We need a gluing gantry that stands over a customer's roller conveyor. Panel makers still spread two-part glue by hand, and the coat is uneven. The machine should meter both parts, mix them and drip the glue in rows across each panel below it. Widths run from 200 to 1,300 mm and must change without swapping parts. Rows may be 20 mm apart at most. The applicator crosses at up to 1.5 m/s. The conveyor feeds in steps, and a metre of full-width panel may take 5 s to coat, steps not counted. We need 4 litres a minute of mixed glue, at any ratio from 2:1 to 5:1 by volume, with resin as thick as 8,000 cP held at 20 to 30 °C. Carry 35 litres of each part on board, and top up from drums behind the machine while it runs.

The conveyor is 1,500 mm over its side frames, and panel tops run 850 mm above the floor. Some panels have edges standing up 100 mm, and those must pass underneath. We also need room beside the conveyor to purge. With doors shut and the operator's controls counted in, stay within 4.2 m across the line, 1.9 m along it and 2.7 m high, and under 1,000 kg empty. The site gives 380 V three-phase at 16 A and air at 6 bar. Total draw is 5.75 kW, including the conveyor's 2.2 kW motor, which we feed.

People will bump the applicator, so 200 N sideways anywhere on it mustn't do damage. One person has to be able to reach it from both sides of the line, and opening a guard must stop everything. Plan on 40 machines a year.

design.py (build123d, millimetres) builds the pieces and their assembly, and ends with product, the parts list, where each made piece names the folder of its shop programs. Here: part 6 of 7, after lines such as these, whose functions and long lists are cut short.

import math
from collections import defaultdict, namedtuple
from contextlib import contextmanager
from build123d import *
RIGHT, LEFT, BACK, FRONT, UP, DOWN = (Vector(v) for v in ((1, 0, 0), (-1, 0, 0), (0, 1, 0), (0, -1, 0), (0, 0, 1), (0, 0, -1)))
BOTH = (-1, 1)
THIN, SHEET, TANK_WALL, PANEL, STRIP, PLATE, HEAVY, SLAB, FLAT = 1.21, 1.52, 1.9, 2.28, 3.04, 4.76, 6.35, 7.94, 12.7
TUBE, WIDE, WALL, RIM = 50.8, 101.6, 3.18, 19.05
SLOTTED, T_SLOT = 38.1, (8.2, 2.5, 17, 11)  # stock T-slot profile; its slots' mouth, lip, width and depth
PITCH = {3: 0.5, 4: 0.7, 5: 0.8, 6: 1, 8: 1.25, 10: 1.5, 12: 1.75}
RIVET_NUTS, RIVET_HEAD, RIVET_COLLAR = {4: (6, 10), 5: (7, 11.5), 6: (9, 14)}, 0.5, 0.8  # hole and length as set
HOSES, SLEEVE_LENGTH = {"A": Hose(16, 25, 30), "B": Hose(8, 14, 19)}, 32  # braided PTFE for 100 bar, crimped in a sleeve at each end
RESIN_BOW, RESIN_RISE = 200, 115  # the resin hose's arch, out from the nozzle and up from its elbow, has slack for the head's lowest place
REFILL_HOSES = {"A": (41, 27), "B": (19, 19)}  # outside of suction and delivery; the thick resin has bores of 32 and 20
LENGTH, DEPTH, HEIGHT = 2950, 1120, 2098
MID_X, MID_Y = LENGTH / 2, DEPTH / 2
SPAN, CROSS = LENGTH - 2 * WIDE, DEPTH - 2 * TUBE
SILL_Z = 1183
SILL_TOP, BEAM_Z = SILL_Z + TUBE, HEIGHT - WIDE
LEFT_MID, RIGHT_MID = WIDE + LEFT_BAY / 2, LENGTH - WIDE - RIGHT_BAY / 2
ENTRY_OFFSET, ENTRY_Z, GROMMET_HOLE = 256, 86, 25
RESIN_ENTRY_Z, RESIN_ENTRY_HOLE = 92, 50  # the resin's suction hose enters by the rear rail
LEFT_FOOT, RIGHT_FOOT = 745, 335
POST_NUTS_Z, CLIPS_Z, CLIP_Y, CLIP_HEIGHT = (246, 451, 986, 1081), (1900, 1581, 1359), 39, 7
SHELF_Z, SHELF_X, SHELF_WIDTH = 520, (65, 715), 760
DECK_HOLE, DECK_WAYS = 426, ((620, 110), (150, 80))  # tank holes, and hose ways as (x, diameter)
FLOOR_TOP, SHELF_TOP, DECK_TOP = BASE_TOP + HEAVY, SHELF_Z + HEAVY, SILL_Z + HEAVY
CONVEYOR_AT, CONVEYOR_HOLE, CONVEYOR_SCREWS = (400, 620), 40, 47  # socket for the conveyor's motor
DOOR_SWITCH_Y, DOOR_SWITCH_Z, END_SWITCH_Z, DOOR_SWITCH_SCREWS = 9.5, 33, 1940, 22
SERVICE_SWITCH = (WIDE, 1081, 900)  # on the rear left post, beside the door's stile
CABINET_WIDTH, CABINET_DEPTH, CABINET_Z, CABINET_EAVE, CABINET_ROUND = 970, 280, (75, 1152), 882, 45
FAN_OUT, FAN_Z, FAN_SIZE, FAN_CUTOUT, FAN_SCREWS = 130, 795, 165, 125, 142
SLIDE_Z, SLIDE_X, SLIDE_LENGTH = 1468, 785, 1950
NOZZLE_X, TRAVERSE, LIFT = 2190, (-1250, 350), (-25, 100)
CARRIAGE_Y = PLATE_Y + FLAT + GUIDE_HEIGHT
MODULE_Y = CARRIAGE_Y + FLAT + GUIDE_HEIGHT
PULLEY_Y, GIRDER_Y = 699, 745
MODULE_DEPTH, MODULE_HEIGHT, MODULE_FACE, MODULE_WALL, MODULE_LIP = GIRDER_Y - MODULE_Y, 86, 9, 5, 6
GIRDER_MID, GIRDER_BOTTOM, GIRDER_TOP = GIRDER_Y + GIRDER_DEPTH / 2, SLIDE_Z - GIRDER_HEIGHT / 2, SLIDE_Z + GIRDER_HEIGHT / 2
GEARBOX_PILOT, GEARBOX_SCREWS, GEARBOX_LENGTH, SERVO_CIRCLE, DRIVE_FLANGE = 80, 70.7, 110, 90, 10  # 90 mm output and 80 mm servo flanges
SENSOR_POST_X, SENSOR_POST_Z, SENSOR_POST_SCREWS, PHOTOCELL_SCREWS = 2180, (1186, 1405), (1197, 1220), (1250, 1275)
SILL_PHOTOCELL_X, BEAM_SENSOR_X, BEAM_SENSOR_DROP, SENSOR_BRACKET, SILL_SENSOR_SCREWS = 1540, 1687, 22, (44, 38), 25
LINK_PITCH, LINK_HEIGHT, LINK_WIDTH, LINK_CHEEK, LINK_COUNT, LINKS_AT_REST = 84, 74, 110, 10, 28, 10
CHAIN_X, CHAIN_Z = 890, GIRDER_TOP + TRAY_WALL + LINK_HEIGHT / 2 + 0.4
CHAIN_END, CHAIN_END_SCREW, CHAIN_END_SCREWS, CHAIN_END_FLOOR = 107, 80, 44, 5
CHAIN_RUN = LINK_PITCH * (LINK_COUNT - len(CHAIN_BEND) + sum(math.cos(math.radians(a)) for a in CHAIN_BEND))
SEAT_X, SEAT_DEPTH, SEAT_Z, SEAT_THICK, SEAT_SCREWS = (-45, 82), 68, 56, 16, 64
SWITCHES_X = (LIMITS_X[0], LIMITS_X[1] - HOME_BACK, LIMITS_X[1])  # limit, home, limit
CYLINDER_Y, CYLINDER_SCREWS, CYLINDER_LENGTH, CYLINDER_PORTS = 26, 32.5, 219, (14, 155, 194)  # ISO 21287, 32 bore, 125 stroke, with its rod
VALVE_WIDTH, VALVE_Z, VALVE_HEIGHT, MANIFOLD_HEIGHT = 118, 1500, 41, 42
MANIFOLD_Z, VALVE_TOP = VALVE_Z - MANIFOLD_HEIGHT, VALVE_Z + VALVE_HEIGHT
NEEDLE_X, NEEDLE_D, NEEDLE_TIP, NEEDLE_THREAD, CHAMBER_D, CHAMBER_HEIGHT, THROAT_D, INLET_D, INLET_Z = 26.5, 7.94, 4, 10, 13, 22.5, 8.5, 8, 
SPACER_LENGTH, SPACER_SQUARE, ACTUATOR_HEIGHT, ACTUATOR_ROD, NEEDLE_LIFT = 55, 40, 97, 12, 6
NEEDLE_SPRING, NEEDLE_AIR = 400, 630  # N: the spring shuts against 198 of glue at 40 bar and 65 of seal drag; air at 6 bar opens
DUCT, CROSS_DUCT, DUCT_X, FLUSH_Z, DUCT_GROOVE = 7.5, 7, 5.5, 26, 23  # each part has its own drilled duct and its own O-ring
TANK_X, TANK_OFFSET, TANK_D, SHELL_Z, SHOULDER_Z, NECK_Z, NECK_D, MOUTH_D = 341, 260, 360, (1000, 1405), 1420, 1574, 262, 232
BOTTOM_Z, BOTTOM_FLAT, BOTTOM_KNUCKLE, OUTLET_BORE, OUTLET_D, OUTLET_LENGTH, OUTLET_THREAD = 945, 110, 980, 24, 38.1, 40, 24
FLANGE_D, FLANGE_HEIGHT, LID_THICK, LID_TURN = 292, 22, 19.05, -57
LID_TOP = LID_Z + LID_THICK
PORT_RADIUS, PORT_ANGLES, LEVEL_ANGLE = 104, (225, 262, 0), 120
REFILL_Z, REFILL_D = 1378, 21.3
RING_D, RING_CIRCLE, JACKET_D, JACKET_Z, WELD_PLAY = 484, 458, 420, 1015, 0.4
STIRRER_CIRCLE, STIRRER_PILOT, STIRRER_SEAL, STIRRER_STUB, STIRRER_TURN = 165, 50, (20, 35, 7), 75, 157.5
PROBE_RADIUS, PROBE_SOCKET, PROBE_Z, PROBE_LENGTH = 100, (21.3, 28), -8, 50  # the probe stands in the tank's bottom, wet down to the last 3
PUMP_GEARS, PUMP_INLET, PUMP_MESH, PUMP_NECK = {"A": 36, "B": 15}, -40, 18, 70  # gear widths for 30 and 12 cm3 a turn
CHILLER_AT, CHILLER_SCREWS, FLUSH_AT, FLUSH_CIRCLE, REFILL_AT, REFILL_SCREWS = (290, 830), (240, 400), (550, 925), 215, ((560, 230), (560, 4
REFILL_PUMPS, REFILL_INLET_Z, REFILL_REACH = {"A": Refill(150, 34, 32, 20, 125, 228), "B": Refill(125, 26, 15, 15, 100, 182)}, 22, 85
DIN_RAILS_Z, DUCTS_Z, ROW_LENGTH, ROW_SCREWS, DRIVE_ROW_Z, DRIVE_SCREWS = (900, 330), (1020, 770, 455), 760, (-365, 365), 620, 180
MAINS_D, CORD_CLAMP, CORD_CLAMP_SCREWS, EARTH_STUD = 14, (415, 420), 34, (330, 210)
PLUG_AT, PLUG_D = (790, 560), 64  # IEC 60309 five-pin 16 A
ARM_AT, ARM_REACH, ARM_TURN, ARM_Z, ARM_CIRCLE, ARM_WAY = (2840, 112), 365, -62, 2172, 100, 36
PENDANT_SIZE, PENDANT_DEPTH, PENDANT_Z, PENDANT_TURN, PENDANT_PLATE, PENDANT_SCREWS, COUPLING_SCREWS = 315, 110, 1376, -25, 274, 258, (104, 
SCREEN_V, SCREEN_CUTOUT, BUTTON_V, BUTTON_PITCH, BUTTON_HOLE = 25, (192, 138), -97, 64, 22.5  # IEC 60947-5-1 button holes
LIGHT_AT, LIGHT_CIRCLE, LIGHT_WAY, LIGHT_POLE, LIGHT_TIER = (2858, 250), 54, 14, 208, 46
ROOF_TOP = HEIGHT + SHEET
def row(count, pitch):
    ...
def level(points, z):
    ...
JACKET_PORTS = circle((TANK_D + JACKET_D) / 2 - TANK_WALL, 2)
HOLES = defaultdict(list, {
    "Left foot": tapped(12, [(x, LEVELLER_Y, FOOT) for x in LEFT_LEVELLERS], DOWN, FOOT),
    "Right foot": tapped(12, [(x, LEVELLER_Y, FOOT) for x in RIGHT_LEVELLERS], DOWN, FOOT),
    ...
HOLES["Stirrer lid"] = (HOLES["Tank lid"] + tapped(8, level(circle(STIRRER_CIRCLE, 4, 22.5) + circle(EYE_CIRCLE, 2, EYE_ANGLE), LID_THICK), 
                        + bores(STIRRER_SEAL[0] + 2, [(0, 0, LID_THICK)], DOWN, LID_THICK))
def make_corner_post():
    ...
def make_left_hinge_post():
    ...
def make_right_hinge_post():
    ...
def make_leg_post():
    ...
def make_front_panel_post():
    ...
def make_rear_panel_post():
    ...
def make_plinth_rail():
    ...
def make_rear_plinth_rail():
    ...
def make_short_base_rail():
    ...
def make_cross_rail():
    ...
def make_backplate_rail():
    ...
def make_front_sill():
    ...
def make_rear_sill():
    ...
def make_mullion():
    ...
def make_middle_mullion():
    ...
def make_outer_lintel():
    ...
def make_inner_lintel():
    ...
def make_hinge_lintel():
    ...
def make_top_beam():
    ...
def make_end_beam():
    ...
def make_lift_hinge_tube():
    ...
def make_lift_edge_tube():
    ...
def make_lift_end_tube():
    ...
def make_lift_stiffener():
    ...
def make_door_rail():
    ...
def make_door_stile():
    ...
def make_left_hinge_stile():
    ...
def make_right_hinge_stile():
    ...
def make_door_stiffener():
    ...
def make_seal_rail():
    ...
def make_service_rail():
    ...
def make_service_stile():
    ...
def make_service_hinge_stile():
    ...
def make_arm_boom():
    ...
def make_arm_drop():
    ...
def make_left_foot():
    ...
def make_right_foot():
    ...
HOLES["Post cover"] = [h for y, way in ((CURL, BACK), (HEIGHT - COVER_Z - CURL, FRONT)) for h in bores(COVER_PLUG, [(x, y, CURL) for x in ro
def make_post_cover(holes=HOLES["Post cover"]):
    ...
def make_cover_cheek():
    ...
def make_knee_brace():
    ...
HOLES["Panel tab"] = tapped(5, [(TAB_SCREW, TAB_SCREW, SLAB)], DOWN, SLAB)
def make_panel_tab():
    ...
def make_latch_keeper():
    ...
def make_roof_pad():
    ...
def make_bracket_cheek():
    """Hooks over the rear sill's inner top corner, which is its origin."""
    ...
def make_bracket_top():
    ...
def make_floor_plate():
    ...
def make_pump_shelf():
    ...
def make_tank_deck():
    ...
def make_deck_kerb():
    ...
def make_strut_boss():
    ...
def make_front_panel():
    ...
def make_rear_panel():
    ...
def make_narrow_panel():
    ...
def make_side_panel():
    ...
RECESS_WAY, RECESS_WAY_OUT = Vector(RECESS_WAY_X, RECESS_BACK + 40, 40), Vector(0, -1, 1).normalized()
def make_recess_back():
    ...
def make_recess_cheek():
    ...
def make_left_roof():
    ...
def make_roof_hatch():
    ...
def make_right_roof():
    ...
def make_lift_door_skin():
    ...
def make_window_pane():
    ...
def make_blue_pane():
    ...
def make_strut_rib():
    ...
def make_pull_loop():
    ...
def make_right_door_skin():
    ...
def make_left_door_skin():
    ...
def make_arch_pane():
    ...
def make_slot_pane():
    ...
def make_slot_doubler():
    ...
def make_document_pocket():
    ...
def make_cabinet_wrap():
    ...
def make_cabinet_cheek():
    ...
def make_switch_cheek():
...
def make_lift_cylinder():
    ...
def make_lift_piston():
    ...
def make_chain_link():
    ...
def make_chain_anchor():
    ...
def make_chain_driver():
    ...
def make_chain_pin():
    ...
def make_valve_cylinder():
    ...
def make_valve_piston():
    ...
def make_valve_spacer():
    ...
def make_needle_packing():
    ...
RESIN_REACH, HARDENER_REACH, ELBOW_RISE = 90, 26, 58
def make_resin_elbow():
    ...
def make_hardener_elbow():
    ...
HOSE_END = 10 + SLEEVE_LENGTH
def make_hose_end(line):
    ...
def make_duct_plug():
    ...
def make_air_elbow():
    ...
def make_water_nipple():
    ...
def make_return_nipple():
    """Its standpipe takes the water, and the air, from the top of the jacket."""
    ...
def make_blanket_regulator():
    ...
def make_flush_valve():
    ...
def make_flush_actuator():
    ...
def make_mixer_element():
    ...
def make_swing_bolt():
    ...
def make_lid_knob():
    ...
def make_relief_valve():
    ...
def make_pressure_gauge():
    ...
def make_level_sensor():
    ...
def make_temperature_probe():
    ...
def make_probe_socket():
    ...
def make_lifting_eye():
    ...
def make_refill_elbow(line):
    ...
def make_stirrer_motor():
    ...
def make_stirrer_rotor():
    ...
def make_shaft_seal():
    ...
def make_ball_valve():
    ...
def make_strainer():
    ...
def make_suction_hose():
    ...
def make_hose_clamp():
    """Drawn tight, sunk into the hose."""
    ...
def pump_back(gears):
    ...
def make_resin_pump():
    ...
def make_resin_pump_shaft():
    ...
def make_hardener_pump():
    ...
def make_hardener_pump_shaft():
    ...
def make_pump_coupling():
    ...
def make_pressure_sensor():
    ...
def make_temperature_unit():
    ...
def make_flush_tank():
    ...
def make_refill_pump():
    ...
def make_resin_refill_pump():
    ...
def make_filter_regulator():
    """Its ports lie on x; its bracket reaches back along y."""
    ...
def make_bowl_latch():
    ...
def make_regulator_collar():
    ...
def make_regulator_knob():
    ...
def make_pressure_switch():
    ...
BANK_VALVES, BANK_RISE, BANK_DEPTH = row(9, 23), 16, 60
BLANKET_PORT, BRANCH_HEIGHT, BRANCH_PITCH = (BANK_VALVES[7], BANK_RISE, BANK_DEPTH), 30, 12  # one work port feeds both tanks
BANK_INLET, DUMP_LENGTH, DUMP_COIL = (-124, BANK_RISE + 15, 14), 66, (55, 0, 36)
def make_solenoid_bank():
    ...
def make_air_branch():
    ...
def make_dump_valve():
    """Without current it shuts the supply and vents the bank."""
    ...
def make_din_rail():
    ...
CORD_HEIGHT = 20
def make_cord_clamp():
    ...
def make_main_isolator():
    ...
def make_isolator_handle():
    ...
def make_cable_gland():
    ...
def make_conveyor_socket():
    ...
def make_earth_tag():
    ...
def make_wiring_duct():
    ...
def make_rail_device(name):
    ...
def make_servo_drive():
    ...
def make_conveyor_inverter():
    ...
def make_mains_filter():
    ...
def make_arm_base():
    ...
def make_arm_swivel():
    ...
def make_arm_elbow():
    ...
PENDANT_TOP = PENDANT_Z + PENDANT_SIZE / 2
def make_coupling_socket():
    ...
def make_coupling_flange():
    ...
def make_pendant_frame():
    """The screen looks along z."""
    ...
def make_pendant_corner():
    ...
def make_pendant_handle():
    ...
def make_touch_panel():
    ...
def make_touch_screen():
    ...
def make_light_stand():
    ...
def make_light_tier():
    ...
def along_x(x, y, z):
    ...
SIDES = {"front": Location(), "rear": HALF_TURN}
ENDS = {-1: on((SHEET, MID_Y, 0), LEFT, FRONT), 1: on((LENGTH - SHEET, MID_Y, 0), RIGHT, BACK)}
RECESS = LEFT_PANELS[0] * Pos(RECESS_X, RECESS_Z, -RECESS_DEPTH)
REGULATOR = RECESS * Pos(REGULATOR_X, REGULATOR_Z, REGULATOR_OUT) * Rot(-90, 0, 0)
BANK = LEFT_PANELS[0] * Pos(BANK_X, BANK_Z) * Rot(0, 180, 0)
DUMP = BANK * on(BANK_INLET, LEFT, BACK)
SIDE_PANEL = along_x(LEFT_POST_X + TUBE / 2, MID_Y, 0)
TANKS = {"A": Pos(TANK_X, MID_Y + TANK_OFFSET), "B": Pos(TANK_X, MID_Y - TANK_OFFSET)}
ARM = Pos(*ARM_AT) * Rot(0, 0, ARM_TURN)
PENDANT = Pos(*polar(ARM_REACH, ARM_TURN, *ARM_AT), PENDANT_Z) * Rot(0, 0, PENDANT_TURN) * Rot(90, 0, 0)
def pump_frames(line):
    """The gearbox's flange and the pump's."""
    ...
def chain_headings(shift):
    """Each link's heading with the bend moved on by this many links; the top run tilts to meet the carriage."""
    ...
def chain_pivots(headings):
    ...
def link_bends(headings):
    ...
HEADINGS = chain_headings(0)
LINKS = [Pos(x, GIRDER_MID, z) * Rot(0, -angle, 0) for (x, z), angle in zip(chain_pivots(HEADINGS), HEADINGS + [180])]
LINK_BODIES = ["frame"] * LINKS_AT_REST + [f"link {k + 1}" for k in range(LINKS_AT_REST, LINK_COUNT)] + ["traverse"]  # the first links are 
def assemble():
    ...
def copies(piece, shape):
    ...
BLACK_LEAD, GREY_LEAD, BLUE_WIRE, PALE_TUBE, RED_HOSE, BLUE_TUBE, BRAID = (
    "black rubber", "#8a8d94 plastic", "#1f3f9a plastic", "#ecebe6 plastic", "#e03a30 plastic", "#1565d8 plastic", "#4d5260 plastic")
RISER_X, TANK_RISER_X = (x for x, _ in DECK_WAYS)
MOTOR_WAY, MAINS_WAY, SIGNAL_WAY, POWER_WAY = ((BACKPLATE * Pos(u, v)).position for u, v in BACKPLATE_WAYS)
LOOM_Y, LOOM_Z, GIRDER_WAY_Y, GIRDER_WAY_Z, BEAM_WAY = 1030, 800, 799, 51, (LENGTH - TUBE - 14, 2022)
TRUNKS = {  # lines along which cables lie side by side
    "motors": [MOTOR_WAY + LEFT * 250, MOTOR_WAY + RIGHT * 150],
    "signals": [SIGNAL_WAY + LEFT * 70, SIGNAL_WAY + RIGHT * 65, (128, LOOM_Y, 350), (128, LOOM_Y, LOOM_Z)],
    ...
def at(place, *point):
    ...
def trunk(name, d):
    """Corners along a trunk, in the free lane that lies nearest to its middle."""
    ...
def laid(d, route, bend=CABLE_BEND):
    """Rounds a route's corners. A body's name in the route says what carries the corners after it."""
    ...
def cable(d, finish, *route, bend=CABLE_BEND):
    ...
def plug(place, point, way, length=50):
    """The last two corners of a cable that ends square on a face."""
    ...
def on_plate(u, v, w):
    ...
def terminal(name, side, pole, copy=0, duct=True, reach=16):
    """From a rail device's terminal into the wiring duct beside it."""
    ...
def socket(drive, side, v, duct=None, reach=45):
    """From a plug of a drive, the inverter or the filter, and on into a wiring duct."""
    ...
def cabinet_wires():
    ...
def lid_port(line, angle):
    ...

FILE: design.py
def power_cables():
    entry, (u, v) = LEFT_MID - ENTRY_OFFSET, CORD_CLAMP
    end = terminal("Mains terminals", -1, 2, reach=72)
    found = [cable(MAINS_D, "#3a2a24 plastic", (*PLUG_AT, PLUG_D / 2), (PLUG_AT[0], PLUG_AT[1] - 80, PLUG_D / 2), (LEFT_FOOT + 25, 300, MAINS_D / 2), (LEFT_FOOT + 25, -62, MAINS_D / 2),
                   (entry + 85, -55, MAINS_D / 2), (entry, -55, ENTRY_Z), (entry, MAINS_WAY.Y, ENTRY_Z), (entry, MAINS_WAY.Y, MAINS_WAY.Z),
                   MAINS_WAY + LEFT * 75, on_plate(u, v - 40, CORD_HEIGHT), on_plate(u, 640, CORD_HEIGHT), on_plate(u, 760, 120), end[1], end[0]),
             cable(8, BLACK_LEAD, *socket(3, -1, 20, reach=98), *trunk("motors", 8), (480, 990, MOTOR_WAY.Z), *plug(SIDE_PANEL, (*CONVEYOR_AT, SHEET - 25), DOWN, 60))]
    servo = Pos(0, 0, -GEARBOX_LENGTH) * Rot(0, 0, 45)
    for z, d, finish, v in zip(SERVO_PLUGS, (8, 6), (BLACK_LEAD, GREY_LEAD), (20, -5)):
        for k, line in enumerate(TANKS, 1):
            end = plug(pump_frames(line)[0] * servo, (0, 54, z), BACK, 60 * k)
            found.append(cable(d, finish, *socket(k, -1, v, reach=78), *trunk("motors", d), (end[0].X, 1000, end[0].Z), *end))
        end = plug(Pos(PULLEYS_X[1], PULLEY_Y, SLIDE_Z - MODULE_HEIGHT / 2) * servo, (0, 54, z), BACK, 60)
        found.append(cable(d, finish, *socket(0, -1, v, reach=78), *trunk("motors", d), (RISER_X, 975, LOOM_Z), *trunk("riser", d), *trunk("girder floor", d),
                           (PULLEYS_X[1] + 30, 860, end[0].Z), *end))
    for k, (device, copy) in enumerate((("Contactor", 1), ("Heater relay", 0))):
        way = POWER_WAY + UP * (8 * k)
        start = [*terminal(device, -1, 0, copy, duct=False), way + LEFT * 150 + FRONT * 170, way + LEFT * 150, way + RIGHT * (70 + 130 * k)]
        if device == "Contactor":
            box = plug(TANKS["A"] * Rot(0, 0, LID_TURN + STIRRER_TURN) * Pos(0, 0, LID_TOP), (100, 0, 165), RIGHT, 60)
            found.append(cable(6, BLACK_LEAD, *start, *trunk("tank riser", 6), (120, 700, box[0].Z), (160, box[0].Y, box[0].Z), *box))
        else:
            found.append(cable(8, BLACK_LEAD, start[0], start[1] + LEFT * 25, *start[4:], (start[-1].X, start[-1].Y, FLOOR_TOP + 350)))
    return found


def signal_cables():
    def start(device, pole, d):
        return [*terminal(device, -1, pole, duct=False), *trunk("signals", d)]

    def risen(device, pole, d):
        return [*start(device, pole, d), (RISER_X + 2 * pole, LOOM_Y, LOOM_Z + 2 * pole), *trunk("riser", d)]

    def through_arm(side):
        return [(ARM_AT[0] + 20, 210, BEAM_WAY[1] - 10), at(ARM, 0, side, BEAM_WAY[1]), at(ARM, 0, side, ROOF_TOP), "pendant arm", at(ARM, 0, side, ARM_Z + 8),
                at(ARM, ARM_REACH - 6, side, ARM_Z - 2), at(ARM, ARM_REACH, side, PENDANT_TOP + 90), "pendant", at(ARM, ARM_REACH, side, PENDANT_TOP - 60)]

    found = []
    for k, (line, tank) in enumerate(TANKS.items()):
        end = plug(lid_port(line, LEVEL_ANGLE), (0, 0, 34), UP, 42)
        round_motor = [(200, 860, end[0].Z), (280, 990, end[0].Z)] * (k == 0)
        found.append(cable(4, BLACK_LEAD, *start("Analogue module", k, 4), *trunk("tank riser", 4), (TANK_RISER_X, MID_Y, end[0].Z), *round_motor, *end))
        for pole, end in ((2, plug(tank, (-PROBE_RADIUS, 0, BOTTOM_Z + PROBE_Z - 34), DOWN, 60)), (4, plug(pump_frames(line)[1], (PUMP_MESH, 89, pump_back(PUMP_GEARS[line]) + 14), BACK, 25))):
            found.append(cable(4, BLACK_LEAD, *start("Analogue module", pole + k, 4), (200, 960, LOOM_Z), (200, end[0].Y, end[0].Z), *end))
    z = SLIDE_Z + MODULE_HEIGHT / 2 + 4
    for k, x in enumerate(SWITCHES_X):
        lane = (MODULE_Y + 50 + 3 * k, z - 1)
        found.append(cable(3, RED_HOSE, *risen("PLC", k, 3), (RISER_X, *lane), (x - 60, *lane), *plug(Location(), (x - 9, MODULE_Y + 36, z), LEFT, 20)))
    y, z = TUBE + 3, SILL_TOP + 20
    spare = [(2150, y + 6, SILL_Z - 10), (2166, 10, SILL_Z - 6), (1975, 10, SILL_Z - 6), (1970, 10, 1111), (1935, 10, 1111), (1955, 16, SILL_Z - 6), (1900, 30, SILL_Z - 6)]  # a lead's spare length under the sill
    for k, end in enumerate(([(SENSOR_POST_X - 150, y + 15, z), (SENSOR_POST_X - 100, y + 15, z + 70), *plug(Location(), (SENSOR_POST_X - SLOTTED / 2 - 6, y + 15, PHOTOCELL_SCREWS[1] + 6.5), UP, 40)],
                             [(SILL_PHOTOCELL_X - 80, y + 15, z), *plug(Location(), (SILL_PHOTOCELL_X, TUBE / 2 + 11, SILL_Z - 6), BACK, 40)],
                             [(SENSOR_POST_X - 80, y + 15, z), *spare, *plug(Location(), (BEAM_SENSOR_X, TUBE / 2 + SENSOR_FACE + 45, SILL_Z - BEAM_SENSOR_DROP), BACK, 30)])):
        found.append(cable(3, GREY_LEAD, *risen("PLC", 3 + k, 3), (RISER_X, y + 3 * k, SILL_Z + 30), (end[0][0] - 60, y + 3 * k, SILL_Z + 30), *end[1:]))
    for pole, side, way in zip((0, 1), SIDES.values(), ([(RISER_X, y, SILL_Z + 36), (MID_X - 60, y, SILL_Z + 36)], [(RISER_X, 1025, z + 6), (MID_X - 200, 1025, z + 6)])):
        found.append(cable(3, BLACK_LEAD, *risen("Safety relay", pole, 3), *way, *plug(side, (MID_X + TUBE / 2 + 6, DOOR_SWITCH_Y + 14, SILL_TOP + DOOR_SWITCH_Z), BACK, 60)))
    past_post = [(SENSOR_POST_X + x, y + 9 + SLOTTED * (abs(x) < 100), SILL_Z + 8) for x in (-130, -40, 40, 130)]
    for pole, s, way in ((2, -1, [(RISER_X, y + 9, z), (WIDE + 50, y + 9, z)]), (3, 1, [(RISER_X, y + 9, z), (SHELF_X[1] + 90, y + 9, SILL_Z + 8), *past_post, (LENGTH - WIDE - 35, y + 9, SILL_Z + 8)])):
        x = MID_X + s * (SPAN / 2 - CLIP_HEIGHT)
        found.append(cable(3, BLUE_WIRE, *risen("Safety relay", pole, 3), *way, (x, CLIP_Y, CLIPS_Z[-1] - 20), (x, CLIP_Y, CLIPS_Z[0] + 15), (x, TUBE + 6, END_SWITCH_Z),
                           (MID_X + s * ((LENGTH - WIDE) / 2 - 25), TUBE + 6, END_SWITCH_Z)))
    face = PENDANT_DEPTH / 2 - 4 + PANEL
    found.append(cable(6, BLACK_LEAD, *risen("PLC", 6, 6), *trunk("girder roof", 6), *through_arm(-4), at(PENDANT, 0, SCREEN_V, -30), at(PENDANT, 0, SCREEN_V, face - 30)))
    found.append(cable(6, BLACK_LEAD, *risen("PLC", 7, 6), *trunk("girder roof", 6), (*LIGHT_AT, BEAM_WAY[1]), (*LIGHT_AT, ROOF_TOP + 170)))
    found.append(cable(6, BLACK_LEAD, *risen("Safety relay", 4, 6), *trunk("girder roof", 6), *through_arm(4), *plug(PENDANT, (row(4, BUTTON_PITCH)[-1], BUTTON_V, face - 45), DOWN, 40)))
    found.append(cable(2, BLUE_WIRE, "pendant", *[p for k, s in ((3, -1), (1, 1)) for p in plug(PENDANT, (row(4, BUTTON_PITCH)[k], BUTTON_V - 6, face - 45), DOWN, 18)[::s]]))  # reset
    for x, button in zip(row(3, 40), row(4, BUTTON_PITCH)):
        for pole in row(2, 9):
            found.append(cable(2, BLUE_WIRE, "pendant", *plug(PENDANT, (x + pole - 30, SCREEN_V - 50, face - 30), DOWN, 45)[::-1], *plug(PENDANT, (button + pole, BUTTON_V, face - 45), DOWN, 30)))
    found.append(cable(6, GREY_LEAD, *start("Output module", 0, 6), (128, 160, LOOM_Z), *plug(BANK, (114, BANK_RISE, 28), UP, 60)))
    found.append(cable(4, BLACK_LEAD, *start("Safety relay", 6, 4), (115, 260, LOOM_Z + 10), (115, 200, 960), *plug(DUMP, DUMP_COIL, RIGHT, 57)))
    found.append(cable(3, PALE_TUBE, *start("PLC", 9, 3), (RISER_X - 60, LOOM_Y, LOOM_Z), (RISER_X - 60, 200, LOOM_Z), *recess_way(-5)[::-1], at(RECESS, 135, 0, 60), at(RECESS, 80, -90, 60),
                       at(RECESS, 10, -50, 75), *plug(REGULATOR, (23, -38, 4), RIGHT, 25), bend=20))
    fan = plug(ENDS[-1], (CABINET_WIDTH / 2 - 42, FAN_Z, SHEET + FAN_OUT), LEFT, 30)
    found.append(cable(3, BLACK_LEAD, *terminal("Terminal strip", 1, 4), on_plate(-ROW_LENGTH / 2 + 40, DUCTS_Z[-1], 20), on_plate(-ROW_LENGTH / 2, DUCTS_Z[-1], 70), (-20, 1000, 500), (-20, 1000, 640), "left door",
                       (-120, 1020, 640), (-260, 1020, FAN_Z), (-260, fan[0].Y, FAN_Z), *fan, bend=15))
    found.append(cable(3, BLUE_WIRE, *start("Safety relay", 5, 3), *plug(along_x(*SERVICE_SWITCH), (-14, 0, 6), LEFT, 30)))
    return found


def recess_way(lane):
    return [at(RECESS, RECESS_WAY + RIGHT * lane + RECESS_WAY_OUT * reach) for reach in (30, -70)]


def from_bank(valve, port=0, fitting=0):
    return plug(BANK, (BANK_VALVES[valve], BANK_RISE + port, BANK_DEPTH + fitting), UP, 50 - fitting)[::-1] + [(at(BANK, BANK_VALVES[valve], 0, 0).X + 40, 150 + 6 * valve, 900 + port)]


def chain_mouth(y, z):
    return [(RISER_X - 15, GIRDER_MID - 50 + y, CHAIN_Z - 65 + z), at(LINKS[0], -CHAIN_END - 35, y, z), at(LINKS[0], -CHAIN_END + 10, y, z)]


def spiral_wrap(through, radius=19, pitch=30):
    """A band wound round the tubes that follow this line, one length on each body."""
    line, lengths = Spline(*[Vector(p) for _, p, _ in through[:1] + through[1:-1:2] + through[-1:]]), defaultdict(list)
    quarters = round(4 * line.length / pitch)
    for k in range(quarters - 12):
        place = line.location_at(k / quarters, x_dir=line.tangent_at(k / quarters).cross(UP)) * Rot(0, 0, 90 * k)
        body = min(through, key=lambda mark: math.dist(mark[1], tuple(place.position)))[0]
        way = (at(place, 0, math.tau * radius, pitch) - place.position).normalized()
        lengths[body].append([body, [round(v, 2) for v in at(place, radius, 0, 0)], [round(v, 4) for v in way]])
    return [{"d": 5, "finish": PALE_TUBE, "through": marks} for marks in lengths.values()]


def hose_to_head(d, finish, feed, lane, *arch):
    """Up the riser, through the cable chain in one lane, and in a free arch down to the head."""
    y, z = lane
    chain = [[body, [round(v, 2) for v in at(place, LINK_PITCH / 2, y, z)], [round(v, 4) for v in place.x_axis.direction]] for place, body in zip(LINKS[:-1], LINK_BODIES)]
    free = ["traverse", at(LINKS[-1], CHAIN_END - 10, y, z), *arch]
    return {"d": d, "finish": finish, "through": laid(d, [*feed, *trunk("riser", d), *chain_mouth(y, z)]) + chain + laid(d, free, 25)}


def hoses():
    def bundle(y, z, count=3):
        """The tubes that are wrapped together in front of the head plate."""
        return [(NOZZLE_X - 140, GIRDER_MID - 25 + y, 1935 + z), (NOZZLE_X - 205 - y, 640, 1830 + z), "lift", (NOZZLE_X - 140, 505 + y, 1745 + z), (NOZZLE_X + 20, 500 + y, 1690 + z)][:count + 1]

    def outlet(line, reach):
        return plug(pump_frames(line)[1], (PUMP_MESH, 0, pump_back(PUMP_GEARS[line]) - HOSE_END), DOWN, reach)[::-1]

    def air(valve, port=0):
        return [*from_bank(valve, port), (RISER_X - 60, 180 + 6 * valve, 900 + port), (RISER_X, 400, LOOM_Z)]

    head, tail_z = Pos(NOZZLE_X, MID_Y), VALVE_Z + INLET_Z + ELBOW_RISE
    cylinder = Pos(NOZZLE_X, CARRIAGE_Y + FLAT + CYLINDER_Y, SLIDE_Z + SEAT_Z + SEAT_THICK)
    needles = [plug(head, (s * (NEEDLE_X + 41), 0, VALVE_TOP + SPACER_LENGTH + 30), UP, 50) for s in BOTH]
    flush = [plug(head, (VALVE_WIDTH / 2 + x, 0, MANIFOLD_Z + FLUSH_Z + 30), UP, 120) for x in (68, 108)]
    found = [hose_to_head(HOSES["A"].d, BRAID, [*outlet("A", 93), (185, 600, 660)], (28, 0), (NOZZLE_X - RESIN_BOW, GIRDER_MID + 28, LINKS[-1].position.Z), "lift", *plug(head, (-VALVE_WIDTH / 2 - RESIN_REACH, 0, tail_z), UP, RESIN_RISE)),
             hose_to_head(HOSES["B"].d, RED_HOSE, [*outlet("B", 58), (230, 500, 680)], (-34, 12), *bundle(-14, -20, 4), *plug(head, (VALVE_WIDTH / 2 + HARDENER_REACH, 0, tail_z), UP, 70)),
             hose_to_head(8, BLUE_TUBE, air(0), (-22, 14), *bundle(3, -24, 2), (NOZZLE_X - 130, 520, 1735), *needles[0]),
             hose_to_head(8, PALE_TUBE, air(1), (-22, 4), *bundle(3, -8, 4), (NOZZLE_X + 70, 510, 1680), *needles[1]),
             hose_to_head(6, PALE_TUBE, air(2), (-28, -10), *bundle(-3, 2, 4), *flush[1]),
             hose_to_head(8, PALE_TUBE, [*plug(Pos(*FLUSH_AT, FLOOR_TOP), (0, -25, 335), UP, 50)[::-1], (RISER_X + 30, MID_Y + 20, 450), (RISER_X + 30, MID_Y + 20, 600)], (-37, -2), *bundle(-12, -6, 4), *flush[0])]
    lift_lines = [(6, feed, (-37, 0, z)) for feed, z in zip((air(3, -12), air(3, 12), air(8)), CYLINDER_PORTS)]
    lift_lines.append((4, [*terminal("PLC", -1, 10, duct=False), *trunk("signals", 4), (RISER_X, LOOM_Y, LOOM_Z)], (-21.5, 0, 120)))
    for k, (d, feed, point) in enumerate(lift_lines):
        found.append(hose_to_head(d, BLACK_LEAD, feed, (0, 8 * k - 12), at(LINKS[-1], CHAIN_END + 65 + 6 * k, 0, 8 * k - 12), *plug(cylinder, point, LEFT, 55)))
    for (line, tank), s, (x, y), valve in zip(TANKS.items(), (1, -1), REFILL_AT[::-1], (4, 5)):
        drum_x, refill = LEFT_MID - s * ENTRY_OFFSET, Pos(x, y, FLOOR_TOP)
        pump, (suction_d, delivery_d) = REFILL_PUMPS[line], REFILL_HOSES[line]
        low, high = trunk("tank riser", delivery_d)
        found.append(cable(delivery_d, BRAID, *plug(refill, (-REFILL_REACH, 0, pump.outlet_z), LEFT, 100)[::-1], (low.X, low.Y, FLOOR_TOP + pump.outlet_z), high,
                           *plug(tank, (-TANK_D / 2 - 30, -s * 36, REFILL_Z), FRONT * s, 80)))
        if line == "A":
            suction = [*level([(drum_x - 12, y), (drum_x - 12, 1010), (drum_x, 1070), (drum_x, DEPTH + 70)], RESIN_ENTRY_Z), *level([(drum_x, DEPTH + 190), (drum_x, DEPTH + 250)], suction_d / 2)]
        else:
            suction = [*level([(x - 165, y), (x - 165, 85), (x + 120, 85), (x + 120, 960), (drum_x, 1030), (drum_x, DEPTH + 70)], ENTRY_Z), *level([(drum_x, DEPTH + 170), (drum_x, DEPTH + 250)], 10)]
        found.append(cable(suction_d, BRAID, at(refill, -REFILL_REACH, 0, REFILL_INLET_Z), *suction))
        found.append(cable(6, PALE_TUBE, *air(valve)[:-1], (RISER_X + 10 * s, MID_Y - 35, 700), (RISER_X + 10 * s, MID_Y - 35, 350), (x, y + 100, 320), *plug(refill, (0, 50, pump.middle), BACK)))
    for s, (x, _) in zip(BOTH, DECK_WAYS[::-1]):
        nipple = plug(TANKS["A"], (s * JACKET_PORTS[0][0], 0, JACKET_Z - 30), DOWN, 70)
        found.append(cable(12, BLUE_TUBE, *plug(Pos(*CHILLER_AT, FLOOR_TOP), (s * 60, -140, 370), UP, 42)[::-1], (x, MID_Y + 22, FLOOR_TOP + 412), (x, MID_Y + 22, 760), *nipple))
    found.append(cable(6, PALE_TUBE, *air(6)[:-1], (RISER_X - 35, MID_Y, 700), (RISER_X - 35, MID_Y, 470), *plug(Pos(*FLUSH_AT, FLOOR_TOP), (0, 25, 335), UP, 70)))
    for line, leg in zip(TANKS, row(2, BRANCH_PITCH)[::-1]):
        lid = lid_port(line, PORT_ANGLES[2])
        found.append(cable(6, PALE_TUBE, *from_bank(7, leg, BRANCH_HEIGHT), *trunk("tank riser", 6), (TANK_RISER_X, MID_Y, LID_TOP + 90), at(lid, 55, 0, 100), *plug(lid, (26, 0, 24), RIGHT, 30)))
    elbows = [plug(REGULATOR, (s * 52, 0, -26), DOWN, 60) for s in BOTH]
    return found + [cable(10, PALE_TUBE, (-60, -80, 5), (30, -75, 5), (150, -55, 100), (345, -25, 450), *elbows[0], bend=30),
                    cable(6, PALE_TUBE, (-60, -70, 3), (40, -65, 3), (165, -50, 100), (355, -20, 430), *plug(REGULATOR, (0, 0, -140), DOWN, 22), bend=30),
                    cable(8, PALE_TUBE, *elbows[1][::-1], at(RECESS, 80, -80, 45), at(RECESS, 140, -40, 45), at(RECESS, 135, 60, 60), *recess_way(3), *plug(DUMP, (0, 0, DUMP_LENGTH), UP, 70), bend=12),
                    cable(14, BLACK_LEAD, (329, -27, 422), (337, -26, 438)),  # tie
                    cable(36, BLACK_LEAD, *chain_mouth(-30, 8)[:2]),  # sleeve
                    cable(25, BLACK_LEAD, *TRUNKS["girder roof"][2:], bend=3),  # conduit
                    *spiral_wrap(laid(8, ["traverse", at(LINKS[-1], CHAIN_END + 10, -29, 4), *bundle(-6, -12, 4)], 25))]


def cables():
    return hoses() + power_cables() + signal_cables() + cabinet_wires()


def sweep_pose(shift):
    headings = chain_headings(shift)
    bends = zip(LINK_BODIES, link_bends(headings), link_bends(HEADINGS))
    return {"traverse": chain_pivots(headings)[-1][0] - CHAIN_X - CHAIN_RUN, **{name: now - drawn for name, now, drawn in list(bends)[LINKS_AT_REST + 1:-1]}}


def show():
    shifts = [k / 2 for k in (*range(-1, -15, -1), *range(-13, 3))]
    passes = [{"move": {**sweep_pose(shift), "pump A": 60 * k, "pump B": 40 * k, "stirrer": 30 * k}, "seconds": 0.14, "steady": True} for k, shift in enumerate(shifts, 1)]
    return [{"move": {"lift": LIFT[0], "needle A": NEEDLE_LIFT, "needle B": NEEDLE_LIFT}, "seconds": 0.5}, *passes,
            {"move": {"lift": LIFT[1], "needle A": 0, "needle B": 0}, "seconds": 1.4}]


# Pieces

def threads(size, points, along, length, male=False):
    d, pitch = size if isinstance(size, tuple) else (size, PITCH[size])
    return [{"male": male, "d": d, "pitch": pitch, "from": list(Vector(p)), "to": list(Vector(p) + along * length)} for p in points]


def stud(size, length, z=0):
    return threads(size, [(0, 0, z)], DOWN, length, male=True)


def made(material, finish, *names, cut=()):
    """cut: threads beside those of the tapped holes."""
    return {name: {"folder": name.lower().replace(" ", "_"), "material": material, "finish": finish,
                   "threads": [t for h in HOLES[name] if h.pitch for t in threads((h.d, h.pitch), [h.at], h.along, h.thread)] + list(cut)} for name in names}


def bought(name, material, finish, grams=None, tapped_holes=()):
    return {"bought": name, "material": material, "finish": finish, **({"grams": grams} if grams else {}), **({"threads": tapped_holes} if tapped_holes else {})}

def rivet_nut(m, wall):
    start = wall + RIVET_COLLAR
    return {**bought(f"knurled rivet nut M{m} with a small countersunk head", "steel", "zinc steel", None, threads(m, [(0, 0, -start)], DOWN, RIVET_NUTS[m][1] - start)), "set": True}


S235, DC01, GALVANISED, C45, INOX = "mild steel S235", "steel DC01", "galvanised steel DX51D", "steel C45", "stainless steel 304"
ALU, EXTRUDED, ALU_SHEET, BRASS, ACETAL = "aluminium 6061-T6", "aluminium 6063-T6", "aluminium 5052-H32", "brass C360", "acetal (POM)"
BLUE, WHITE, GREY, BLACK, DARK = "#0a7fd0 paint", "#e9e9ee paint", "#c4c2c0 paint", "#17181a plastic", "#3a3c42 plastic"
SERVO = "AC servo motor 220 V 750 W, 2.39 Nm, 3000 rpm, 17 bit encoder"
ACTUATOR = f"compact air cylinder 40 x {NEEDLE_LIFT}, extended by a {NEEDLE_SPRING} N spring"
GUIDE, CHAIN = "profile rail guide size 15", "cable chain 56 x 90, pitch 84"
MAIN_SWITCH = "four-pole panel isolator switch 400 V 32 A with a padlockable handle"
GEARBOXES = {"Traverse": "planetary gearbox 5:1, 90 mm flange", "Pump": "planetary gearbox 10:1, 90 mm flange"}


if __name__ == "__main__":
    assemble()
    assembly = Compound(children=[
        *copies("Left foot", make_left_foot()),  # Left foot
        *copies("Right foot", make_right_foot()),  # Right foot
        *copies("Corner post", make_corner_post()),  # Corner post
        *copies("Left hinge post", make_left_hinge_post()),  # Left hinge post
        *copies("Right hinge post", make_right_hinge_post()),  # Right hinge post
        *copies("Front panel post", make_front_panel_post()),  # Front panel post
        *copies("Rear panel post", make_rear_panel_post()),  # Rear panel post
        *copies("Leg post", make_leg_post()),  # Leg post
        *copies("Plinth rail", make_plinth_rail()),  # Plinth rail
        *copies("Rear plinth rail", make_rear_plinth_rail()),  # Rear plinth rail
        *copies("Short base rail", make_short_base_rail()),  # Short base rail
        *copies("Cross rail", make_cross_rail()),  # Cross rail
        *copies("Floor plate", make_floor_plate()),  # Floor plate
        *copies("Backplate rail", make_backplate_rail()),  # Backplate rail
        *copies("Pump shelf", make_pump_shelf()),  # Pump shelf
        *copies("Tank deck", make_tank_deck()),  # Tank deck
        *copies("Deck kerb", make_deck_kerb()),  # Deck kerb
        *copies("Kerb seal", make_kerb_seal()),  # Kerb seal
        *copies("Front sill", make_front_sill()),  # Front sill
        *copies("Rear sill", make_rear_sill()),  # Rear sill
        *copies("Bracket cheek", make_bracket_cheek()),  # Bracket cheek
        *copies("Bracket top", make_bracket_top()),  # Bracket top
        *copies("Mullion", make_mullion()),  # Mullion
        *copies("Middle mullion", make_middle_mullion()),  # Middle mullion
        *copies("Outer lintel", make_outer_lintel()),  # Outer lintel
        *copies("Inner lintel", make_inner_lintel()),  # Inner lintel
        *copies("Hinge lintel", make_hinge_lintel()),  # Hinge lintel
        *copies("Top beam", make_top_beam()),  # Top beam
        *copies("End beam", make_end_beam()),  # End beam
        *copies("Roof pad", make_roof_pad()),  # Roof pad
        *copies("Strut boss", make_strut_boss()),  # Strut boss
        *copies("Knee brace", make_knee_brace()),  # Knee brace
        *copies("Panel tab", make_panel_tab()),  # Panel tab
        *copies("Latch keeper", make_latch_keeper()),  # Latch keeper
        *copies("Post cover", make_post_cover()),  # Post cover
        *copies("Cover cheek", make_cover_cheek()),  # Cover cheek
        *copies("Cover plug", make_cover_plug()),  # Cover plug
        *copies("Rivet nut M5", make_rivet_nut(5)),  # Rivet nut M5
        *copies("Rivet nut M6", make_rivet_nut(6)),  # Rivet nut M6
        *copies("Rivet nut M4", make_rivet_nut(4)),  # Rivet nut M4
        *copies("Rail grommet", make_rail_grommet()),  # Rail grommet
        *copies("Wide rail grommet", make_wide_rail_grommet()),  # Wide rail grommet
        *copies("Wide deck grommet", make_wide_deck_grommet()),  # Wide deck grommet
        *copies("Narrow deck grommet", make_narrow_deck_grommet()),  # Narrow deck grommet
        *copies("Pump lantern", make_pump_lantern()),  # Pump lantern
        *copies("Pump gearbox", make_gearbox_housing()),  # Pump gearbox
        *copies("Pump carrier", make_gearbox_carrier()),  # Pump carrier
        *copies("Pump sun", make_gearbox_sun()),  # Pump sun
        *copies("Cap screw M6x16", make_cap_screw(6, 16)),  # Cap screw M6x16
        *copies("Servo stator", make_servo_stator()),  # Servo stator
        *copies("Servo rotor", make_servo_rotor()),  # Servo rotor
        *copies("Cap screw M5x20", make_cap_screw(5, 20)),  # Cap screw M5x20
        *copies("Cap screw M4x16", make_cap_screw(4, 16)),  # Cap screw M4x16
        *copies("Pump coupling", make_pump_coupling()),  # Pump coupling
        *copies("Resin pump", make_resin_pump()),  # Resin pump
        *copies("Resin pump shaft", make_resin_pump_shaft()),  # Resin pump shaft
        *copies("Set screw M6x8", make_set_screw(6, 8)),  # Set screw M6x8
        *copies("Pressure sensor", make_pressure_sensor()),  # Pressure sensor
        *copies("Resin hose end", make_hose_end("A")),  # Resin hose end
        *copies("Hardener hose end", make_hose_end("B")),  # Hardener hose end
        *copies("Suction hose", make_suction_hose()),  # Suction hose
        *copies("Hose clamp", make_hose_clamp()),  # Hose clamp
        *copies("Lantern cap", make_lantern_cap()),  # Lantern cap
        *copies("Hardener pump", make_hardener_pump()),  # Hardener pump
        *copies("Hardener pump shaft", make_hardener_pump_shaft()),  # Hardener pump shaft
        *copies("Temperature unit", make_temperature_unit()),  # Temperature unit
        *copies("Button screw M6x10", make_button_screw(6, 10)),  # Button screw M6x10
        *copies("Flush tank", make_flush_tank()),  # Flush tank
        *copies("Refill pump", make_refill_pump()),  # Refill pump
        *copies("Resin refill pump", make_resin_refill_pump()),  # Resin refill pump
        *copies("Earth tag", make_earth_tag()),  # Earth tag
        *copies("Button screw M5x8", make_button_screw(5, 8)),  # Button screw M5x8
        *copies("Tank bottom", make_tank_bottom()),  # Tank bottom
        *copies("Tank outlet", make_tank_outlet()),  # Tank outlet
        *copies("Probe socket", make_probe_socket()),  # Probe socket
        *copies("Tank shell", make_tank_shell()),  # Tank shell
        *copies("Tank ring", make_tank_ring()),  # Tank ring
        *copies("Jacket shell", make_jacket_shell()),  # Jacket shell
        *copies("Jacket floor", make_jacket_floor()),  # Jacket floor
        *copies("Tank shoulder", make_tank_shoulder()),  # Tank shoulder
        *copies("Tank flange", make_tank_flange()),  # Tank flange
        *copies("Refill elbow", make_refill_elbow("A")),  # Refill elbow
        *copies("Small refill elbow", make_refill_elbow("B")),  # Small refill elbow
        *copies("Swing lug", make_swing_lug()),  # Swing lug
        *copies("Swing bolt", make_swing_bolt()),  # Swing bolt
        *copies("Cap screw M8x30", make_cap_screw(8, 30)),  # Cap screw M8x30
        *copies("Nut M8", make_nut(8)),  # Nut M8
        *copies("Water nipple", make_water_nipple()),  # Water nipple
        *copies("Return nipple", make_return_nipple()),  # Return nipple
        *copies("Ball valve", make_ball_valve()),  # Ball valve
        *copies("Strainer", make_strainer()),  # Strainer
        *copies("Lid seal", make_lid_seal()),  # Lid seal
        *copies("Stirrer lid", make_stirrer_lid()),  # Stirrer lid
        *copies("Shaft seal", make_shaft_seal()),  # Shaft seal
        *copies("Stirrer motor", make_stirrer_motor()),  # Stirrer motor
        *copies("Stirrer rotor", make_stirrer_rotor()),  # Stirrer rotor
        *copies("Cap screw M8x20", make_cap_screw(8, 20)),  # Cap screw M8x20
        *copies("Stirrer shaft", make_stirrer_shaft()),  # Stirrer shaft
        *copies("Stirrer paddle", make_stirrer_paddle()),  # Stirrer paddle
        *copies("Cross bolt", make_cap_screw(8, 40)),  # Cross bolt
        *copies("Lock nut M8", make_lock_nut()),  # Lock nut M8
        *copies("Lifting eye", make_lifting_eye()),  # Lifting eye
        *copies("Relief valve", make_relief_valve()),  # Relief valve
        *copies("Pressure gauge", make_pressure_gauge()),  # Pressure gauge
        *copies("Temperature probe", make_temperature_probe()),  # Temperature probe
        *copies("Level sensor", make_level_sensor()),  # Level sensor
        *copies("Lid knob", make_lid_knob()),  # Lid knob
        *copies("Cap screw M6x12", make_cap_screw(6, 12)),  # Cap screw M6x12
        *copies("Tank lid", make_tank_lid()),  # Tank lid
        *copies("Blanket regulator", make_blanket_regulator()),  # Blanket regulator
        *copies("Slide girder", make_slide_girder()),  # Slide girder
        *copies("Module base", make_module_base()),  # Module base
        *copies("Module clamp", make_module_clamp()),  # Module clamp
        *copies("Traverse rail", make_traverse_rail()),  # Traverse rail
        *copies("Cap screw M4x20", make_cap_screw(4, 20)),  # Cap screw M4x20
        *copies("Traverse block", make_guide_block()),  # Traverse block
        *copies("Idler block", make_idler_block()),  # Idler block
        *copies("Cap screw M8x90", make_cap_screw(8, 90)),  # Cap screw M8x90
        *copies("Drive block", make_drive_block()),  # Drive block
        *copies("Buffer stop", make_buffer_stop()),  # Buffer stop
        *copies("Cap screw M6x20", make_cap_screw(6, 20)),  # Cap screw M6x20
        *copies("End buffer", make_end_buffer()),  # End buffer
        *copies("Idler pulley", make_idler_pulley()),  # Idler pulley
        *copies("Bearing outer ring", make_bearing_outer_ring()),  # Bearing outer ring
        *copies("Bearing inner ring", make_bearing_inner_ring()),  # Bearing inner ring
        *copies("Idler spacer", make_idler_spacer()),  # Idler spacer
        *copies("Idler shim", make_idler_shim()),  # Idler shim
        *copies("Idler axle", make_idler_axle()),  # Idler axle
        *copies("Cap screw M6x60", make_cap_screw(6, 60)),  # Cap screw M6x60
        *copies("Traverse gearbox", make_gearbox_housing()),  # Traverse gearbox
        *copies("Traverse carrier", make_gearbox_carrier()),  # Traverse carrier
        *copies("Traverse sun", make_gearbox_sun()),  # Traverse sun
        *copies("Drive pulley", make_drive_pulley()),  # Drive pulley
        *copies("Pulley journal", make_pulley_journal()),  # Pulley journal
        *copies("Brake servo stator", make_brake_servo_stator()),  # Brake servo stator
        *copies("Brake servo rotor", make_servo_rotor()),  # Brake servo rotor
        *copies("Belt clamp", make_belt_clamp()),  # Belt clamp
        *copies("Toothed belt", make_toothed_belt()),  # Toothed belt
        *copies("Block cap", make_block_cap()),  # Block cap
        *copies("Button screw M4x10", make_button_screw(4, 10)),  # Button screw M4x10
        *copies("Proximity switch", make_proximity_switch()),  # Proximity switch
        *copies("Cap screw M4x12", make_cap_screw(4, 12)),  # Cap screw M4x12
        *copies("Cap screw M8x16", make_cap_screw(8, 16)),  # Cap screw M8x16
        *copies("Carriage plate", make_carriage_plate()),  # Carriage plate
        *copies("Lift block", make_guide_block()),  # Lift block
        *copies("Cylinder seat", make_cylinder_seat()),  # Cylinder seat
        *copies("Lift cylinder", make_lift_cylinder()),  # Lift cylinder
        *copies("Lift piston", make_lift_piston()),  # Lift piston
        *copies("Chain mast", make_chain_mast()),  # Chain mast
        *copies("Belt saddle", make_belt_saddle()),  # Belt saddle
        *copies("Head plate", make_head_plate()),  # Head plate
        *copies("Dowel 5x20", make_dowel(5, 20)),  # Dowel 5x20
        *copies("Lift rail", make_lift_rail()),  # Lift rail
        *copies("Lift lug", make_lift_lug()),  # Lift lug
        *copies("Cap screw M5x16", make_cap_screw(5, 16)),  # Cap screw M5x16
        *copies("Rod nut", make_nut(10)),  # Rod nut
        *copies("Valve body", make_valve_body()),  # Valve body
        *copies("Valve seat", make_valve_seat()),  # Valve seat
        *copies("Seat seal", make_glue_seal("Seat seal")),  # Seat seal
        *copies("Duct seal", make_glue_seal("Duct seal")),  # Duct seal
        *copies("Duct plug", make_duct_plug()),  # Duct plug
        *copies("Manifold", make_manifold()),  # Manifold
        *copies("Cap screw M5x45", make_cap_screw(5, 45)),  # Cap screw M5x45
        *copies("Resin elbow", make_resin_elbow()),  # Resin elbow
        *copies("Hardener elbow", make_hardener_elbow()),  # Hardener elbow
        *copies("Flush valve", make_flush_valve()),  # Flush valve
        *copies("Flush actuator", make_flush_actuator()),  # Flush actuator
        *copies("Needle packing", make_needle_packing()),  # Needle packing
        *copies("Gland", make_gland()),  # Gland
        *copies("Valve spacer", make_valve_spacer()),  # Valve spacer
        *copies("Valve cylinder", make_valve_cylinder()),  # Valve cylinder
        *copies("Valve piston", make_valve_piston()),  # Valve piston
        *copies("Needle", make_needle()),  # Needle
        *copies("Cap screw M5x100", make_cap_screw(5, 100)),  # Cap screw M5x100
        *copies("Cap screw M5x65", make_cap_screw(5, 65)),  # Cap screw M5x65
        *copies("Mixer seal", make_glue_seal("Mixer seal")),  # Mixer seal
        *copies("Mixer tube", make_mixer_tube()),  # Mixer tube
        *copies("Mixer ferrule", make_mixer_ferrule()),  # Mixer ferrule
        *copies("Mixer nut", make_mixer_nut()),  # Mixer nut
        *copies("Mixer element", make_mixer_element()),  # Mixer element
        *copies("Comb flange", make_comb_flange()),  # Comb flange
        *copies("Comb socket", make_comb_socket()),  # Comb socket
        *copies("Comb half", make_comb_half()),  # Comb half
        *copies("Dowel 4x16", make_dowel(4, 16)),  # Dowel 4x16
        *copies("Dowel 4x10", make_dowel(4, 10)),  # Dowel 4x10
        *copies("Comb seal", make_glue_seal("Comb seal")),  # Comb seal
        *copies("Cap screw M5x35", make_cap_screw(5, 35)),  # Cap screw M5x35
        *copies("Cap screw M5x60", make_cap_screw(5, 60)),  # Cap screw M5x60
        *copies("Nut M5", make_nut(5)),  # Nut M5
        *copies("Nut M4", make_nut(4)),  # Nut M4
        *copies("Button screw M6x20", make_button_screw(6, 20)),  # Button screw M6x20
        *copies("Chain tray", make_chain_tray()),  # Chain tray
        *copies("Button screw M5x12", make_button_screw(5, 12)),  # Button screw M5x12
        *copies("Chain anchor", make_chain_anchor()),  # Chain anchor
        *copies("Chain link", make_chain_link()),  # Chain link
        *copies("Chain pin", make_chain_pin()),  # Chain pin
        *copies("Chain driver", make_chain_driver()),  # Chain driver
        *copies("Button screw M6x16", make_button_screw(6, 16)),  # Button screw M6x16
        *copies("Nut M6", make_nut(6)),  # Nut M6
        *copies("Backplate", make_backplate()),  # Backplate
        *copies("Plate rivet nut", make_plate_rivet_nut()),  # Plate rivet nut
        *copies("Backplate grommet", make_backplate_grommet()),  # Backplate grommet
        *copies("Backplate skirt", make_backplate_skirt()),  # Backplate skirt
        *copies("DIN rail", make_din_rail()),  # DIN rail
        *copies("Wiring duct", make_wiring_duct()),  # Wiring duct
        *copies("Power supply", make_rail_device("Power supply")),  # Power supply
        *copies("Heater relay", make_rail_device("Heater relay")),  # Heater relay
        *copies("Contactor", make_rail_device("Contactor")),  # Contactor
        *copies("Motor breaker", make_rail_device("Motor breaker")),  # Motor breaker
        *copies("Circuit breaker", make_rail_device("Circuit breaker")),  # Circuit breaker
        *copies("Mains terminals", make_rail_device("Mains terminals")),  # Mains terminals
        *copies("PLC", make_rail_device("PLC")),  # PLC
        *copies("Analogue module", make_rail_device("Analogue module")),  # Analogue module
        *copies("Output module", make_rail_device("Output module")),  # Output module
        *copies("Safety relay", make_rail_device("Safety relay")),  # Safety relay
        *copies("Terminal strip", make_rail_device("Terminal strip")),  # Terminal strip
        *copies("Servo drive", make_servo_drive()),  # Servo drive
        *copies("Conveyor inverter", make_conveyor_inverter()),  # Conveyor inverter
        *copies("Mains filter", make_mains_filter()),  # Mains filter
        *copies("Cord clamp", make_cord_clamp()),  # Cord clamp
        *copies("Sensor post", make_sensor_post()),  # Sensor post
        *copies("Cap screw M5x40", make_cap_screw(5, 40)),  # Cap screw M5x40
        *copies("Slot nut", make_slot_nut()),  # Slot nut
        *copies("Photocell", make_photocell()),  # Photocell
        *copies("Sensor bracket", make_sensor_bracket()),  # Sensor bracket
        *copies("Button screw M4x12", make_button_screw(4, 12)),  # Button screw M4x12
        *copies("Barrel sensor", make_barrel_sensor()),  # Barrel sensor
        *copies("Sensor nut", make_sensor_nut()),  # Sensor nut
        *copies("Door switch", make_door_switch()),  # Door switch
        *copies("Cable clip", make_cable_clip()),  # Cable clip
        *copies("Side panel", make_side_panel()),  # Side panel
        *copies("Conveyor socket", make_conveyor_socket()),  # Conveyor socket
        *copies("Front panel", make_front_panel()),  # Front panel
        *copies("Recess cheek", make_recess_cheek()),  # Recess cheek
        *copies("Recess back", make_recess_back()),  # Recess back
        *copies("Recess grommet", make_recess_grommet()),  # Recess grommet
        *copies("Light way bush", make_light_way_bush()),  # Light way bush
        *copies("Arm way bush", make_arm_way_bush()),  # Arm way bush
        *copies("Filter regulator", make_filter_regulator()),  # Filter regulator
        *copies("Bowl latch", make_bowl_latch()),  # Bowl latch
        *copies("Regulator collar", make_regulator_collar()),  # Regulator collar
        *copies("Regulator knob", make_regulator_knob()),  # Regulator knob
        *copies("Air elbow", make_air_elbow()),  # Air elbow
        *copies("Pressure switch", make_pressure_switch()),  # Pressure switch
        *copies("Button screw M5x10", make_button_screw(5, 10)),  # Button screw M5x10
        *copies("Solenoid bank", make_solenoid_bank()),  # Solenoid bank
        *copies("Dump valve", make_dump_valve()),  # Dump valve
        *copies("Air branch", make_air_branch()),  # Air branch
        *copies("Washer M10", make_washer()),  # Washer M10
        *copies("Button screw M10x16", make_button_screw(10, 16)),  # Button screw M10x16
        *copies("Rear panel", make_rear_panel()),  # Rear panel
        *copies("Service rail", make_service_rail()),  # Service rail
        *copies("Service hinge stile", make_service_hinge_stile()),  # Service hinge stile
        *copies("Service stile", make_service_stile()),  # Service stile
        *copies("Narrow panel", make_narrow_panel()),  # Narrow panel
        *copies("Lift hinge base", make_lift_hinge_base()),  # Lift hinge base
        *copies("Lift hinge leaf", make_lift_hinge_leaf()),  # Lift hinge leaf
        *copies("Button screw M5x16", make_button_screw(5, 16)),  # Button screw M5x16
        *copies("Lift door skin", make_lift_door_skin()),  # Lift door skin
        *copies("Lift hinge tube", make_lift_hinge_tube()),  # Lift hinge tube
        *copies("Lift edge tube", make_lift_edge_tube()),  # Lift edge tube
        *copies("Lift end tube", make_lift_end_tube()),  # Lift end tube
        *copies("Lift stiffener", make_lift_stiffener()),  # Lift stiffener
        *copies("Strut rib", make_strut_rib()),  # Strut rib
        *copies("Pull loop", make_pull_loop()),  # Pull loop
        *copies("Window pane", make_window_pane()),  # Window pane
        *copies("Blue pane", make_blue_pane()),  # Blue pane
        *copies("Button screw M4x8", make_button_screw(4, 8)),  # Button screw M4x8
        *copies("Door buffer", make_door_buffer()),  # Door buffer
        *copies("Bow handle", make_bow_handle()),  # Bow handle
        *copies("Strut barrel", make_strut_barrel()),  # Strut barrel
        *copies("Strut rod", make_strut_rod()),  # Strut rod
        *copies("Locking strut barrel", make_strut_barrel()),  # Locking strut barrel
        *copies("Locking strut rod", make_locking_strut_rod()),  # Locking strut rod
        *copies("Strut pivot", make_strut_pivot()),  # Strut pivot
        *copies("Left door skin", make_left_door_skin()),  # Left door skin
        *copies("Door rail", make_door_rail()),  # Door rail
        *copies("Left hinge stile", make_left_hinge_stile()),  # Left hinge stile
        *copies("Door stile", make_door_stile()),  # Door stile
        *copies("Door stiffener", make_door_stiffener()),  # Door stiffener
        *copies("Seal rail", make_seal_rail()),  # Seal rail
        *copies("Cabinet wrap", make_cabinet_wrap()),  # Cabinet wrap
        *copies("Cabinet cheek", make_cabinet_cheek()),  # Cabinet cheek
        *copies("Switch cheek", make_switch_cheek()),  # Switch cheek
        *copies("Main isolator", make_main_isolator()),  # Main isolator
        *copies("Isolator handle", make_isolator_handle()),  # Isolator handle
        *copies("Cable gland", make_cable_gland()),  # Cable gland
        *copies("Exit filter", make_exit_filter()),  # Exit filter
        *copies("Filter fan", make_filter_fan()),  # Filter fan
        *copies("Left latch housing", make_latch_housing()),  # Left latch housing
        *copies("Left latch handle", make_latch_handle()),  # Left latch handle
        *copies("Ring nut", make_ring_nut()),  # Ring nut
        *copies("End hinge base", make_end_hinge_base()),  # End hinge base
        *copies("End hinge leaf", make_end_hinge_leaf()),  # End hinge leaf
        *copies("Latch tongue", make_latch_tongue()),  # Latch tongue
        *copies("Right door skin", make_right_door_skin()),  # Right door skin
        *copies("Right hinge stile", make_right_hinge_stile()),  # Right hinge stile
        *copies("Document pocket", make_document_pocket()),  # Document pocket
        *copies("Slot doubler", make_slot_doubler()),  # Slot doubler
        *copies("Arch pane", make_arch_pane()),  # Arch pane
        *copies("Slot pane", make_slot_pane()),  # Slot pane
        *copies("Right latch housing", make_latch_housing()),  # Right latch housing
        *copies("Right latch handle", make_latch_handle()),  # Right latch handle
        *copies("Right roof", make_right_roof()),  # Right roof
        *copies("Left roof", make_left_roof()),  # Left roof
        *copies("Clinch nut M5", make_clinch_nut()),  # Clinch nut M5
        *copies("Roof hatch", make_roof_hatch()),  # Roof hatch
        *copies("Light stand", make_light_stand()),  # Light stand
        *copies("Pale light tier", make_light_tier()),  # Pale light tier
        *copies("Amber light tier", make_light_tier()),  # Amber light tier
        *copies("Arm base", make_arm_base()),  # Arm base
        *copies("Arm swivel", make_arm_swivel()),  # Arm swivel
        *copies("Arm boom", make_arm_boom()),  # Arm boom
        *copies("Arm elbow", make_arm_elbow()),  # Arm elbow
        *copies("Arm drop", make_arm_drop()),  # Arm drop
        *copies("Coupling socket", make_coupling_socket()),  # Coupling socket
        *copies("Coupling flange", make_coupling_flange()),  # Coupling flange
        *copies("Pendant frame", make_pendant_frame()),  # Pendant frame
        *copies("Pendant corner", make_pendant_corner()),  # Pendant corner
        *copies("Pendant handle", make_pendant_handle()),  # Pendant handle
        *copies("Pendant face", make_pendant_face()),  # Pendant face
        *copies("Touch panel", make_touch_panel()),  # Touch panel
        *copies("Touch screen", make_touch_screen()),  # Touch screen
